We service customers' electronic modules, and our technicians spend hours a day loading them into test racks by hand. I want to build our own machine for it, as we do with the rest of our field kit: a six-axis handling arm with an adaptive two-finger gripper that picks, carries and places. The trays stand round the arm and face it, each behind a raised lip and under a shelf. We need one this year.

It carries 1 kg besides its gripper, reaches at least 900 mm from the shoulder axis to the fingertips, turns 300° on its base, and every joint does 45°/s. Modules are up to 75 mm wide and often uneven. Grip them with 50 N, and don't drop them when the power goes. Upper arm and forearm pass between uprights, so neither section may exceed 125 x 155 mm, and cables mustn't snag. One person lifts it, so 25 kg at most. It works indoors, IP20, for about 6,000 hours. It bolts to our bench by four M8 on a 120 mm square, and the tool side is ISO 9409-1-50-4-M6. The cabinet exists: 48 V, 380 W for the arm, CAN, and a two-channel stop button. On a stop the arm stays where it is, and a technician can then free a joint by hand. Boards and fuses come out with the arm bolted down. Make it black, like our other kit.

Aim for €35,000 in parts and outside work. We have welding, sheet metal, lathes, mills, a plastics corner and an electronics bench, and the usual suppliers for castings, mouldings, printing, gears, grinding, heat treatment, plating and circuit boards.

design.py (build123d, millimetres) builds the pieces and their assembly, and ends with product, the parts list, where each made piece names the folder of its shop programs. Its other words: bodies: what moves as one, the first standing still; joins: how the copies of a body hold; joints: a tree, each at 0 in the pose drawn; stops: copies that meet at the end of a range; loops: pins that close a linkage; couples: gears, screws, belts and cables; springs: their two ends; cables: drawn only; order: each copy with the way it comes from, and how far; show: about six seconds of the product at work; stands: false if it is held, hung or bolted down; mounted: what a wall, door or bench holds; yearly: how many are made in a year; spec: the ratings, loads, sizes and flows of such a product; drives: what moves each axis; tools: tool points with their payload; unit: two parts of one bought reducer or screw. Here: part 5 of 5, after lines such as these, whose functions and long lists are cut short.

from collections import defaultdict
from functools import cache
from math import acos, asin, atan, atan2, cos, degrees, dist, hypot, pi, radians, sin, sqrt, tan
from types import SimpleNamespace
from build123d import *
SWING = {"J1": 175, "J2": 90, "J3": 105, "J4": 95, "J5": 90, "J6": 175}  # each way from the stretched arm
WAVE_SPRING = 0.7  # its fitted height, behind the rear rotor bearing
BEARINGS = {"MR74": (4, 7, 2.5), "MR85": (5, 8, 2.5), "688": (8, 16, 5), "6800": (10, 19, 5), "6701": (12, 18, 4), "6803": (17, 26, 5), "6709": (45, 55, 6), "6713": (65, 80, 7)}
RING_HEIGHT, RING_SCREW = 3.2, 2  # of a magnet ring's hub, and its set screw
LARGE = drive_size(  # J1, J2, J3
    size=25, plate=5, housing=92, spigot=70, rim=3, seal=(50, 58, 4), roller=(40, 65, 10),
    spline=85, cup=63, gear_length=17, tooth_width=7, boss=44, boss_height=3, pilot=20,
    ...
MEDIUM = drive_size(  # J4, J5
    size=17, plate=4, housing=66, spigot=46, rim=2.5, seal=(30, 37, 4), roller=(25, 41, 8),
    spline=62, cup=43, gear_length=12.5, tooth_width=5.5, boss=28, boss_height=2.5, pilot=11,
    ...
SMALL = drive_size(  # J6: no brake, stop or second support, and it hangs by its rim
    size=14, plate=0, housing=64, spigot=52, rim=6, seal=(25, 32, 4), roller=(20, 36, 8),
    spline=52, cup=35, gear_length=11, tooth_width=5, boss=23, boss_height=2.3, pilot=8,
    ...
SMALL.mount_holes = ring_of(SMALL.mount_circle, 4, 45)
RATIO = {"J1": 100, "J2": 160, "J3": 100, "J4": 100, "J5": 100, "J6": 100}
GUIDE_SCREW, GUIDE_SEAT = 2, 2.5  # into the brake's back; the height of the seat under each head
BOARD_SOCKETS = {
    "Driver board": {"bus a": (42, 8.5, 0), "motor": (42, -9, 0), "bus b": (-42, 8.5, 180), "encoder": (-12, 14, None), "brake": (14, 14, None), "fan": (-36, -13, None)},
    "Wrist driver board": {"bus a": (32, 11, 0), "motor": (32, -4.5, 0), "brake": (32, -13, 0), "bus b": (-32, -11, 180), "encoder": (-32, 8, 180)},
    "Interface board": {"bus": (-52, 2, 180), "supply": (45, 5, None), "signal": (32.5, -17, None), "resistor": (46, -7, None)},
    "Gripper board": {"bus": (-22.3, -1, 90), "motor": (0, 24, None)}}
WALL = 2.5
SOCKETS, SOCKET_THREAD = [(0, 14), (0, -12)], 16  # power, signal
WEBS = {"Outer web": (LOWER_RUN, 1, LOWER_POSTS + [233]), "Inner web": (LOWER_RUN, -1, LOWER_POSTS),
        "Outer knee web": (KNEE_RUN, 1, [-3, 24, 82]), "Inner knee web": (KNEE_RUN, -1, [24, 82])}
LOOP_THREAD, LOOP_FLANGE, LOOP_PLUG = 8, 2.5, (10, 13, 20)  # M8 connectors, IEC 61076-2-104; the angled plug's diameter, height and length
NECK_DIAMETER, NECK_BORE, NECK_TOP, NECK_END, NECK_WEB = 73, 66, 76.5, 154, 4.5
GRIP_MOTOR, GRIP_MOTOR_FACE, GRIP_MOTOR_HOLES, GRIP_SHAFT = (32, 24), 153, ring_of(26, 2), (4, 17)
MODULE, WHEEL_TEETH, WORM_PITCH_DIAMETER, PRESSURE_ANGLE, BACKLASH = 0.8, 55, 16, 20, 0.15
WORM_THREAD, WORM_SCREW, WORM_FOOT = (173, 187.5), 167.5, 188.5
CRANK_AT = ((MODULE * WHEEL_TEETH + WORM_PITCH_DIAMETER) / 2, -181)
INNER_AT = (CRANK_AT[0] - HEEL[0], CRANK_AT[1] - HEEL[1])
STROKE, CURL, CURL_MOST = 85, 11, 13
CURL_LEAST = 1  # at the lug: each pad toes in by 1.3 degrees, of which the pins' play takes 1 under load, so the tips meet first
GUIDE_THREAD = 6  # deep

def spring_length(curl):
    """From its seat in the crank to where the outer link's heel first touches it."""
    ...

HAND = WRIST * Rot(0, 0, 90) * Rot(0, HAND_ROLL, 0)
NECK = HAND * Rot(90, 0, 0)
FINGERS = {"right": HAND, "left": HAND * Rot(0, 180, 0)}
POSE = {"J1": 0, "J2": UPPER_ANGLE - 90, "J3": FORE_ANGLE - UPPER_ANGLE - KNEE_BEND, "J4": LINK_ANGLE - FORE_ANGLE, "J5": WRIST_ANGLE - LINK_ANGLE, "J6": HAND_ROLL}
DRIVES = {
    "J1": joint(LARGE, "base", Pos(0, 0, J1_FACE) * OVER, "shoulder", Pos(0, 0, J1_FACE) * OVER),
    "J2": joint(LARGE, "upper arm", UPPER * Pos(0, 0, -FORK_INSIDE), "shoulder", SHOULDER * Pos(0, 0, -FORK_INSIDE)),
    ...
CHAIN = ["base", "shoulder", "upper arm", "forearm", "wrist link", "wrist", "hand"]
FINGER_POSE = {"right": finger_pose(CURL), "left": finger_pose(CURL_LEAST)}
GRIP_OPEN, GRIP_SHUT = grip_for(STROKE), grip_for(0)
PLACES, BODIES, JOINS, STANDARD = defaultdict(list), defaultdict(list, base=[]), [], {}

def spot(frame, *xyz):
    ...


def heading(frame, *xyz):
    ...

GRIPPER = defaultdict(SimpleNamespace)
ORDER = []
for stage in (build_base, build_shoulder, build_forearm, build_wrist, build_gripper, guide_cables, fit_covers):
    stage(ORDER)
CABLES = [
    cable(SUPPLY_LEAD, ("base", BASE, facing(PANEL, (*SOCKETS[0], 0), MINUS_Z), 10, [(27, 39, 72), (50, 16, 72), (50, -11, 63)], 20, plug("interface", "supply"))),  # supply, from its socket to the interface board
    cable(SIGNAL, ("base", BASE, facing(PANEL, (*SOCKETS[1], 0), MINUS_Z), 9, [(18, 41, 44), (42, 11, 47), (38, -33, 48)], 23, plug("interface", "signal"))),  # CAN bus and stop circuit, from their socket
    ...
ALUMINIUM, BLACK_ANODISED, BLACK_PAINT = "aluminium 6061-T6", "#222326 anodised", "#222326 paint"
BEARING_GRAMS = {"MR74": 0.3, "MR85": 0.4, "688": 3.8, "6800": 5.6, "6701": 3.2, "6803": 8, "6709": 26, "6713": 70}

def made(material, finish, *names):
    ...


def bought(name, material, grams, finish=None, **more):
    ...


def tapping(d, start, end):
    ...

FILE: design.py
def drive_pieces(s):
    n, g = s.size, s.grams
    motor = f"frameless brushless motor {s.stator[1]} x {s.stator[2]}, 48 V, " + ", ".join(f"{torque} N m at {amps} A" for torque, amps in zip(s.torque, s.amps)) + " peak"
    roller = "crossed roller bearing {} x {} x {}".format(*s.roller)
    shims = "from a set of 0.18 to 0.32 in steps of 0.01"
    encoder = f"dual magnetic ring encoder {s.brake} mm, 17 bit absolute, with thermistor, 3.3 V"
    pieces = {
        **made(ALUMINIUM, "aluminium", f"Gear housing {n}", f"Clamp sleeve {n}", f"Motor housing {n}", f"Tail {n}", f"Encoder hub {n}"),
        **made("alloy steel 42CrMo4", "steel", f"Output flange {n}", f"Rotor shaft {n}"),
        **made("stainless steel 304", "stainless steel", f"Return tube {n}"),
        f"Crossed roller {n} outer ring": bought(roller, "bearing steel 100Cr6", round(0.6 * g["roller"])),
        f"Crossed roller {n} inner ring": bought(roller, "bearing steel 100Cr6", round(0.4 * g["roller"])),
        f"Shaft seal {n}": bought("radial shaft seal {} x {} x {} NBR".format(*s.seal), "rubber NBR", round(s.seal[0] / 12), "black rubber"),
        f"Rotor seal {n}": bought("sealing ring {} x {} x {} NBR, one lip".format(*s.rotor_seal), "rubber NBR", s.rotor_seal[0] / 10, "black rubber"),
        f"Tube seal {n}": bought("sealing ring {} x {} x {} NBR, one lip".format(*s.tube_seal), "rubber NBR", s.tube_seal[0] / 10, "black rubber"),
        f"Inner shim {n}": {"bought": f"precision shim ring {s.roller[0]} x {s.seal[0] - 2}, {shims}", "material": "stainless steel 304"},
        f"Outer shim {n}": {"bought": f"precision shim ring {s.seal[1] - 2} x {s.sleeve}, {shims}", "material": "stainless steel 304"},
        f"Wave spring {n}": {"bought": f"wave spring for a {BEARINGS[s.bearing][1]} mm bearing, 1.8 free, {2 * s.shaft} N at {WAVE_SPRING}", "material": "spring steel"},
        f"O-ring {n}": {"bought": f"ORING {s.o_ring}x1", "material": "rubber NBR"},
        f"Stator {n}": bought(motor, "copper", g["stator"], "copper"),
        f"Rotor {n}": bought(motor, "steel C45", g["rotor"], "blackened steel"),
        f"Encoder head {n}": bought(encoder + ", read head", "FR4", round(s.brake / 6), "green plastic"),
        f"Rotor encoder ring {n}": bought(f"magnet ring for the rotor encoder, bore {s.ring_seat}", "steel C45", round(s.brake / 6), "dark grey plastic"),
        f"Output encoder ring {n}": bought(f"magnet ring for the output encoder, bore {s.tube[1]}", "steel C45", round(s.brake / 5), "dark grey plastic",
                                           threads=[tapping(RING_SCREW, (s.output_ring / 2, 0, s.z_ring_screw), (s.tube[1] / 2, 0, s.z_ring_screw))]),
    }
    if s.brake_length:
        brake = f"spring-applied brake {s.brake} x {s.brake_length}, 48 V 5 W, {s.brake_torque} N m"
        pieces[f"Brake {n} coil"] = bought(brake, "steel C45", round(0.88 * g["brake"]), "zinc steel",
                                           threads=[tapping(GUIDE_SCREW, (x, y, s.z_encoder), (x, y, s.z_encoder - GUIDE_THREAD)) for x, y in s.guide_holes])
        pieces[f"Rotor encoder ring {n}"]["threads"] = [tapping(RING_SCREW, (s.rotor_ring / 2, 0, s.z_hub_screw), (s.ring_seat / 2, 0, s.z_hub_screw))]
        pieces[f"Brake {n} disc"] = bought(brake, "steel C45", round(0.12 * g["brake"]), "blackened steel")
    for name in (name for name, j in DRIVES.items() if j.s is s):
        gear = f"strain wave gear set, flat, size {n}, {s.spline} x {s.gear_length}, {RATIO[name]}:1"
        for piece, key in (("Circular spline", "spline"), ("Flexspline", "cup"), ("Wave generator", "wave")):
            pieces[f"{piece} {name}"] = bought(gear, "alloy steel 42CrMo4", g[key], "steel")
    return pieces


def bearing_pieces(name):
    """All are sealed on both sides."""
    title, grams = "ball bearing {}-2RS, {} x {} x {}".format(name, *BEARINGS[name]), BEARING_GRAMS[name]
    return {f"Bearing {name} {ring} ring": bought(title, "bearing steel 100Cr6", grams / 2) for ring in ("outer", "inner")}


def axis_of(name):
    """Pitch axes point to the viewer, J1 and J6 up."""
    return heading(DRIVES[name].place, 0, 0, -1 if name == "J1" else 1)


def hinge(name, on, moves, frame, at, axis=(0, 0, 1), **more):
    return {"name": name, "type": "hinge", "on": on, "moves": moves, "at": spot(frame, *at), "axis": heading(frame, *axis), **more}


STRAIGHT = {f"{side} curl": CURL_LEAST - pose.curl for side, pose in FINGER_POSE.items()}  # both springs have pushed their fingers to the stop


def finger_joints(side):
    frame, pose, g = FINGERS[side], FINGER_POSE[side], GRIPPER[side]
    return [
        hinge("grip" if side == "left" else "right grip", "hand", f"{side} crank", frame, CRANK_AT, (0, 0, -1), range=[GRIP_OPEN, GRIP_SHUT], after=STRAIGHT),
        hinge(f"{side} curl", f"{side} crank", f"{side} outer link", frame, pose.knuckle, range=[CURL_LEAST - pose.curl, CURL_MOST - pose.curl], holds_by="load", after={"grip": 0}),
        hinge(f"{side} heel", f"{side} outer link", f"{side} fingertip", frame, pose.heel),
        hinge(f"{side} inner link", "hand", f"{side} inner link", frame, INNER_AT)]


# At the joint: the gear's rating (J2: its limit for the mean load) and its repeated peak; the motors give them at 70 % efficiency or less.
# Stretched out with 1 kg, J2 holds 60 N m and needs 12 more to reach full speed in 0.4 s; J3 28 and 4, J4 8.4 and 0.7, J5 4.3 and 0.4.
# Held at 60 N m all day at half speed, J2's wave generator lasts 7,000 h x (47 / 60)^3 x 2,000 / 600 rpm = 11,000 h.
RATINGS = {"J1": (47, 110), "J2": (75, 123), "J3": (47, 110), "J4": (16, 37), "J5": (16, 37), "J6": (5.4, 19)}
GRIP_MOTOR_NAME = "flat DC gear motor 32 x 24 with encoder, 12 V 8 W, 0.4 N m, 120 rpm"
SOCKET_THREADS = [{"male": True, "d": SOCKET_THREAD, "pitch": 1, "from": [0, 0, 0], "to": [0, 0, -10]}]


def m8_thread(male, pitch, start, end):
    return {"male": male, "d": LOOP_THREAD, "pitch": pitch, "from": [0, 0, start], "to": [0, 0, end]}


def m8_socket(length):
    threads = [m8_thread(True, 1, 0, -length), m8_thread(True, 1, LOOP_FLANGE, LOOP_FLANGE + 6)]
    return bought(f"panel socket M8, 4 poles, 60 V 3 A, with leads, thread {length:g} long", "brass C360", 5, "nickel", threads=threads)


product = {
    "name": "Robot Arm-3",
    "yearly": 1,
    "pieces": {
        **made("mild steel S235", "blackened steel", "Floor plate", "Post", "Deck"),
        **made(ALUMINIUM, "aluminium", "Forearm spacer", "Wrist link spacer", "Tool flange", "Motor mount", "Tube anchor", "Stop bar"),
        **made("stainless steel 304", "stainless steel", "Core tube"),
        **made(ALUMINIUM, BLACK_ANODISED, "Turntable", "Rear shoulder cheek", "Front shoulder cheek", "Upper arm rear plate", "Upper arm front plate", "Rear forearm plate",
               "Front forearm plate", "Wrist hub", "Bearing spacer", "Wrist link rear plate", "Wrist link front plate", "Rear wrist cheek", "Front wrist cheek", "Wrist floor", "Neck",
               *WEBS, "Fan tray", "Palm plate", "Worm bridge", "Crank", "Outer link", "Inner link", "Fingertip"),
        **made("aluminium 5052-H32", BLACK_ANODISED, "Connector panel"),
        **made("PA12", BLACK_PAINT, "Base shell", "Hatch", "Service door", "Shoulder cover", "Oval cover", "Upper arm wall", "Knee wall", "Forearm elbow cover", "Forearm wrist cover",
               "Forearm wall", "Wrist link wall", "Wrist link end wall", "Wrist link door", "Drawer door", "Board drawer", "Front wrist cover", "Rear wrist cover",
               "Encoder cap", "Palm cover", "Palm guard"),
        **made("PA12", "white plastic", "Cable bush", "Driver sled", "Interface sled", "Coil spool"),
        **made("PA12", BLACK_PAINT, "Cable guide 25", "Cable guide 17"),  # they lie under the vents
        **made("case-hardening steel 16MnCr5", "steel", "Worm"),
        **made("alloy steel 42CrMo4", "blackened steel", "Stop arm"),
        **made("stainless steel 420", "stainless steel", "Finger pin"),  # hardened and ground: the knuckle's stop puts 600 N on it
        **made("stainless steel 303", "stainless steel", "Fingertip pin", "Crank pin", "Inner link pin"),
        **made("phosphor bronze", "phosphor bronze", "Right worm wheel", "Left worm wheel"),
        **made("spring steel", "steel", "Right finger spring", "Left finger spring"),
        **made("rubber NBR", "dark grey rubber", "Pad"),
        **made("rubber NBR", "black rubber", "Shoulder buffer", "Elbow buffer"),
        **made("FR4", "green plastic", *BOARD_SOCKETS),
        **drive_pieces(LARGE), **drive_pieces(MEDIUM), **drive_pieces(SMALL),
        **{piece: entry for name in BEARINGS for piece, entry in bearing_pieces(name).items()},
        "Gripper motor": bought(GRIP_MOTOR_NAME, "steel C45", 95, "zinc steel",
                                threads=[tapping(2.5, (x, y, 0), (x, y, -6)) for x, y in GRIP_MOTOR_HOLES]),
        **{f"Thrust bearing {part} washer": bought("thrust ball bearing F4-9M, 4 x 9 x 4", "bearing steel 100Cr6", 0.6) for part in ("housing", "shaft")},
        "Gripper motor shaft": bought(GRIP_MOTOR_NAME, "steel C45", 3, "steel"),
        "Fan": bought("fan 40 x 40 x 10, 12 V 0.8 W", "PBT-GF30", 14, "black plastic"),
        "Power socket": bought("panel socket M16, 3 poles, 60 V 16 A, keyed", "brass C360", 16, "nickel", threads=SOCKET_THREADS),
        "Signal socket": bought("panel socket M16, 8 poles, 60 V 2 A, keyed", "brass C360", 16, "nickel", threads=SOCKET_THREADS),
        "Socket nut": bought("lock nut M16 x 1", "brass C360", 3, "nickel", threads=[{"male": False, "d": SOCKET_THREAD, "pitch": 1, "from": [0, 0, 0], "to": [0, 0, 3]}]),
        "Wrist socket": m8_socket(WALL + 3),
        "Neck socket": m8_socket((NECK_DIAMETER - NECK_BORE) / 2),
        "Wrist socket nut": bought("lock nut M8 x 1", "brass C360", 0.8, "nickel", threads=[m8_thread(False, 1, 0, 2)]),
        "Loop plug": bought("angled screw-locked plug of an M8 robot cordset, 4 x 0.22 mm2", "PBT-GF30", 6, "black plastic", threads=[m8_thread(False, 1, 0, 6.5)]),
        "Braking resistor": bought("thick-film power resistor TO-247, 22 ohm, 100 W", "copper", 6, "black plastic"),
        "Cable clamp": bought("P-clip for a 4 mm cable, M3", "PA6", 0.5, "black plastic"),
        "Plate grommet": bought("grommet 6 x 9, for a 4 wall", "rubber NBR", 0.5, "black rubber"),
        "Cable tie": bought("cable tie 2.5 x 100, trimmed", "PA6", 0.1, "black plastic"),
        "E-clip": {"bought": "DIN6799 3.2"},
        **STANDARD,
    },
    "bodies": BODIES,
    "joins": JOINS,
    "joints": [
        *[{"name": name, "type": "hinge", "on": CHAIN[k], "moves": CHAIN[k + 1], "at": spot(j.place, 0, 0, 0), "axis": axis_of(name),
           "range": [-SWING[name] - POSE[name], SWING[name] - POSE[name]]} for k, (name, j) in enumerate(DRIVES.items())],
        *[{"name": f"{name} rotor", "type": "hinge", "on": j.housing, "moves": f"{name} rotor", "at": spot(j.place, 0, 0, j.s.z_stator), "axis": axis_of(name)} for name, j in DRIVES.items()],
        hinge("worm", "hand", "worm", NECK, (0, 0, WORM_SCREW)),
        *finger_joints("left"), *finger_joints("right"),
    ],
    "stops": [
        *[{"joint": f"{side} curl", "at": end - pose.curl, "between": [GRIPPER[side].outer, GRIPPER[side].crank]} for side, pose in FINGER_POSE.items() for end in (CURL_LEAST, CURL_MOST)],
        {"joint": "grip", "at": GRIP_OPEN, "between": [GRIPPER["left"].wheel, GRIPPER["left"].stop]},
    ],
    "loops": [{"between": [f"{side} fingertip", f"{side} inner link"], "at": spot(frame, *FINGER_POSE[side].tip), "axis": heading(frame, 0, 0, 1)} for side, frame in FINGERS.items()],
    "couples": [
        *[{"follows": f"{name} rotor", "drive": name, "ratio": RATIO[name] * (-1 if j.housing == CHAIN[k] else 1), "between": [j.wave, j.cup], "unit": True} for k, (name, j) in enumerate(DRIVES.items())],
        {"follows": "worm", "drive": "grip", "ratio": WHEEL_TEETH, "between": [GRIPPER["palm"].worm, GRIPPER["left"].wheel]},
        {"follows": "right grip", "drive": "worm", "ratio": 1 / WHEEL_TEETH, "between": [GRIPPER["right"].wheel, GRIPPER["palm"].worm]},
    ],
    "springs": [{"copy": GRIPPER[side].spring, "from": [f"{side} crank", spot(GRIPPER[side].seat, 0, 0, 0)], "to": [f"{side} outer link", spot(GRIPPER[side].seat, 0, 0, spring_length(pose.curl))]}
                for side, pose in FINGER_POSE.items()],
    "drives": [
        *[{"joint": name, "by": [j.stator, j.rotor], "rated": RATINGS[name][0], "peak": RATINGS[name][1], "speed": 45, "brake": bool(j.s.brake_length)} for name, j in DRIVES.items()],
        {"joint": "grip", "by": GRIPPER["palm"].motor, "rated": 6, "peak": 8, "speed": 13},  # both fingers together, behind the worm: 65 to 100 N at each pad
    ],
    "tools": [{"on": "Worm bridge-1", "at": spot(HAND, 0, -250, 0), "payload_kg": 1}],
    # Rails
    #   48 V from a 600 W supply in the cabinet comes by the power socket to the interface board, which splits it in four:
    #     +48V, 6.3 A fuse: the motors' bridges, through a transistor that charges their capacitors softly, and whose gate is shorted unless K1 and K2 are on.
    #     SAFE, 0.33 A: gate drivers and gripper. BRAKES, 0.5 A: the brake coils alone. Each comes by a diode from a 1.25 A fuse and the force-guided relays K1 and K2.
    #     AUX, 0.5 A fuse: controllers, encoders and fans, which stay alive after a stop.
    #   The trunk loops all four, with CAN, from driver to driver, J1 to J6. The gripper's cordset takes only SAFE and CAN.
    #   Each bridge has ceramics at its transistors, and hybrid polymer cans for its ripple: 4.5 A on J1 to J3, 3 A on J4 to J6.
    #   12 V, 0.2 A: a step-down converter from AUX on each driver. The gripper's, 0.85 A, runs from SAFE.
    #   12 V, 5 mA, for the gate drivers: a follower from SAFE on each driver; it also holds the motor timer's break input.
    #   3.3 V, 0.09 A: a regulator on each driver, for its controller, CAN transceiver and encoders.
    # Loads and inputs
    #   Motors J1 to J3, 3 A and 6.5 A peak: the three half bridges of their driver boards, by 8.5 A Micro-Fit plugs and the cables "J1 motor" to "J3 motor".
    #   Motors J4 to J6, 2 A (J6: 1.3 A) and 4 A peak: those of their wrist driver boards, by 6.5 A Nano-Fit plugs and "J4 motor" to "J6 motor".
    #   Brakes J1 to J5, 48 V 0.1 A: from BRAKES through each driver's brake transistor, by "J1 brake" to "J5 brake". They close when either is off.
    #   Rotor encoder, output encoder and thermistor of each joint: its driver's SPI and analogue input, by "J1 encoder" to "J6 encoder".
    #   Fans, 12 V 0.07 A: the drivers of J2 and J3, by their red and black leads.
    #   Gripper motor, 12 V, limited to 0.75 A, and its encoder: the H-bridge and counter of the gripper's board, which the cordset feeds.
    #   Stop button, two channels, on the cabinet: through its safety relay and the signal socket to the coils of K1 and K2. Either shuts all brakes
    #     and takes the gate supply and +48V from all drives; their break contacts report back, so a welded one forbids the reset.
    #   Brake release, a hold-to-run button on the cabinet: by the signal socket and a 0.25 A fuse to BRAKES alone, so that one joint at a time can be freed
    #     and moved by hand while gate drivers, bridges and gripper have no supply.
    #   Braking energy: the interface board's comparator and chopper, through a slow 1.25 A fuse to the resistor on the floor plate, by "braking resistor".
    # Each lead has a keyed plug, whose contacts are clicked in after it is threaded; the plugs aren't drawn
    "cables": CABLES,
    "order": ORDER,
    "show": [
        {"move": {**STRAIGHT, "grip": GRIP_OPEN, "J2": -4, "J3": 6, "J4": -2}, "seconds": 0.8},
        {"move": {**STRAIGHT, "grip": 30}, "seconds": 1},
        {"move": {"J2": 10, "J3": 25, "J4": -10, "J5": -25}, "seconds": 1},
        {"move": {"J1": -70, "J2": -20, "J3": 60, "J4": 20, "J5": -60, "J6": 80}, "seconds": 2},
        {"move": {"J2": -38, "J3": 45, "J4": 25, "J5": -32}, "seconds": 1},
        {"move": {**STRAIGHT, "grip": 0}, "seconds": 0.8},
        {"move": {"J1": 0, "J2": 0, "J3": 0, "J4": 0, "J5": 0, "J6": 0}, "seconds": 1.8},
    ],
    "stands": False,
    "mounted": ["Floor plate-1"],
    "spec": {"grams": 19000, "volts": 48, "watts": 380, "ip": 20, "mates": [["Tool flange-1", "PCD 50"], ["Floor plate-1", "holes 120"]]},
}
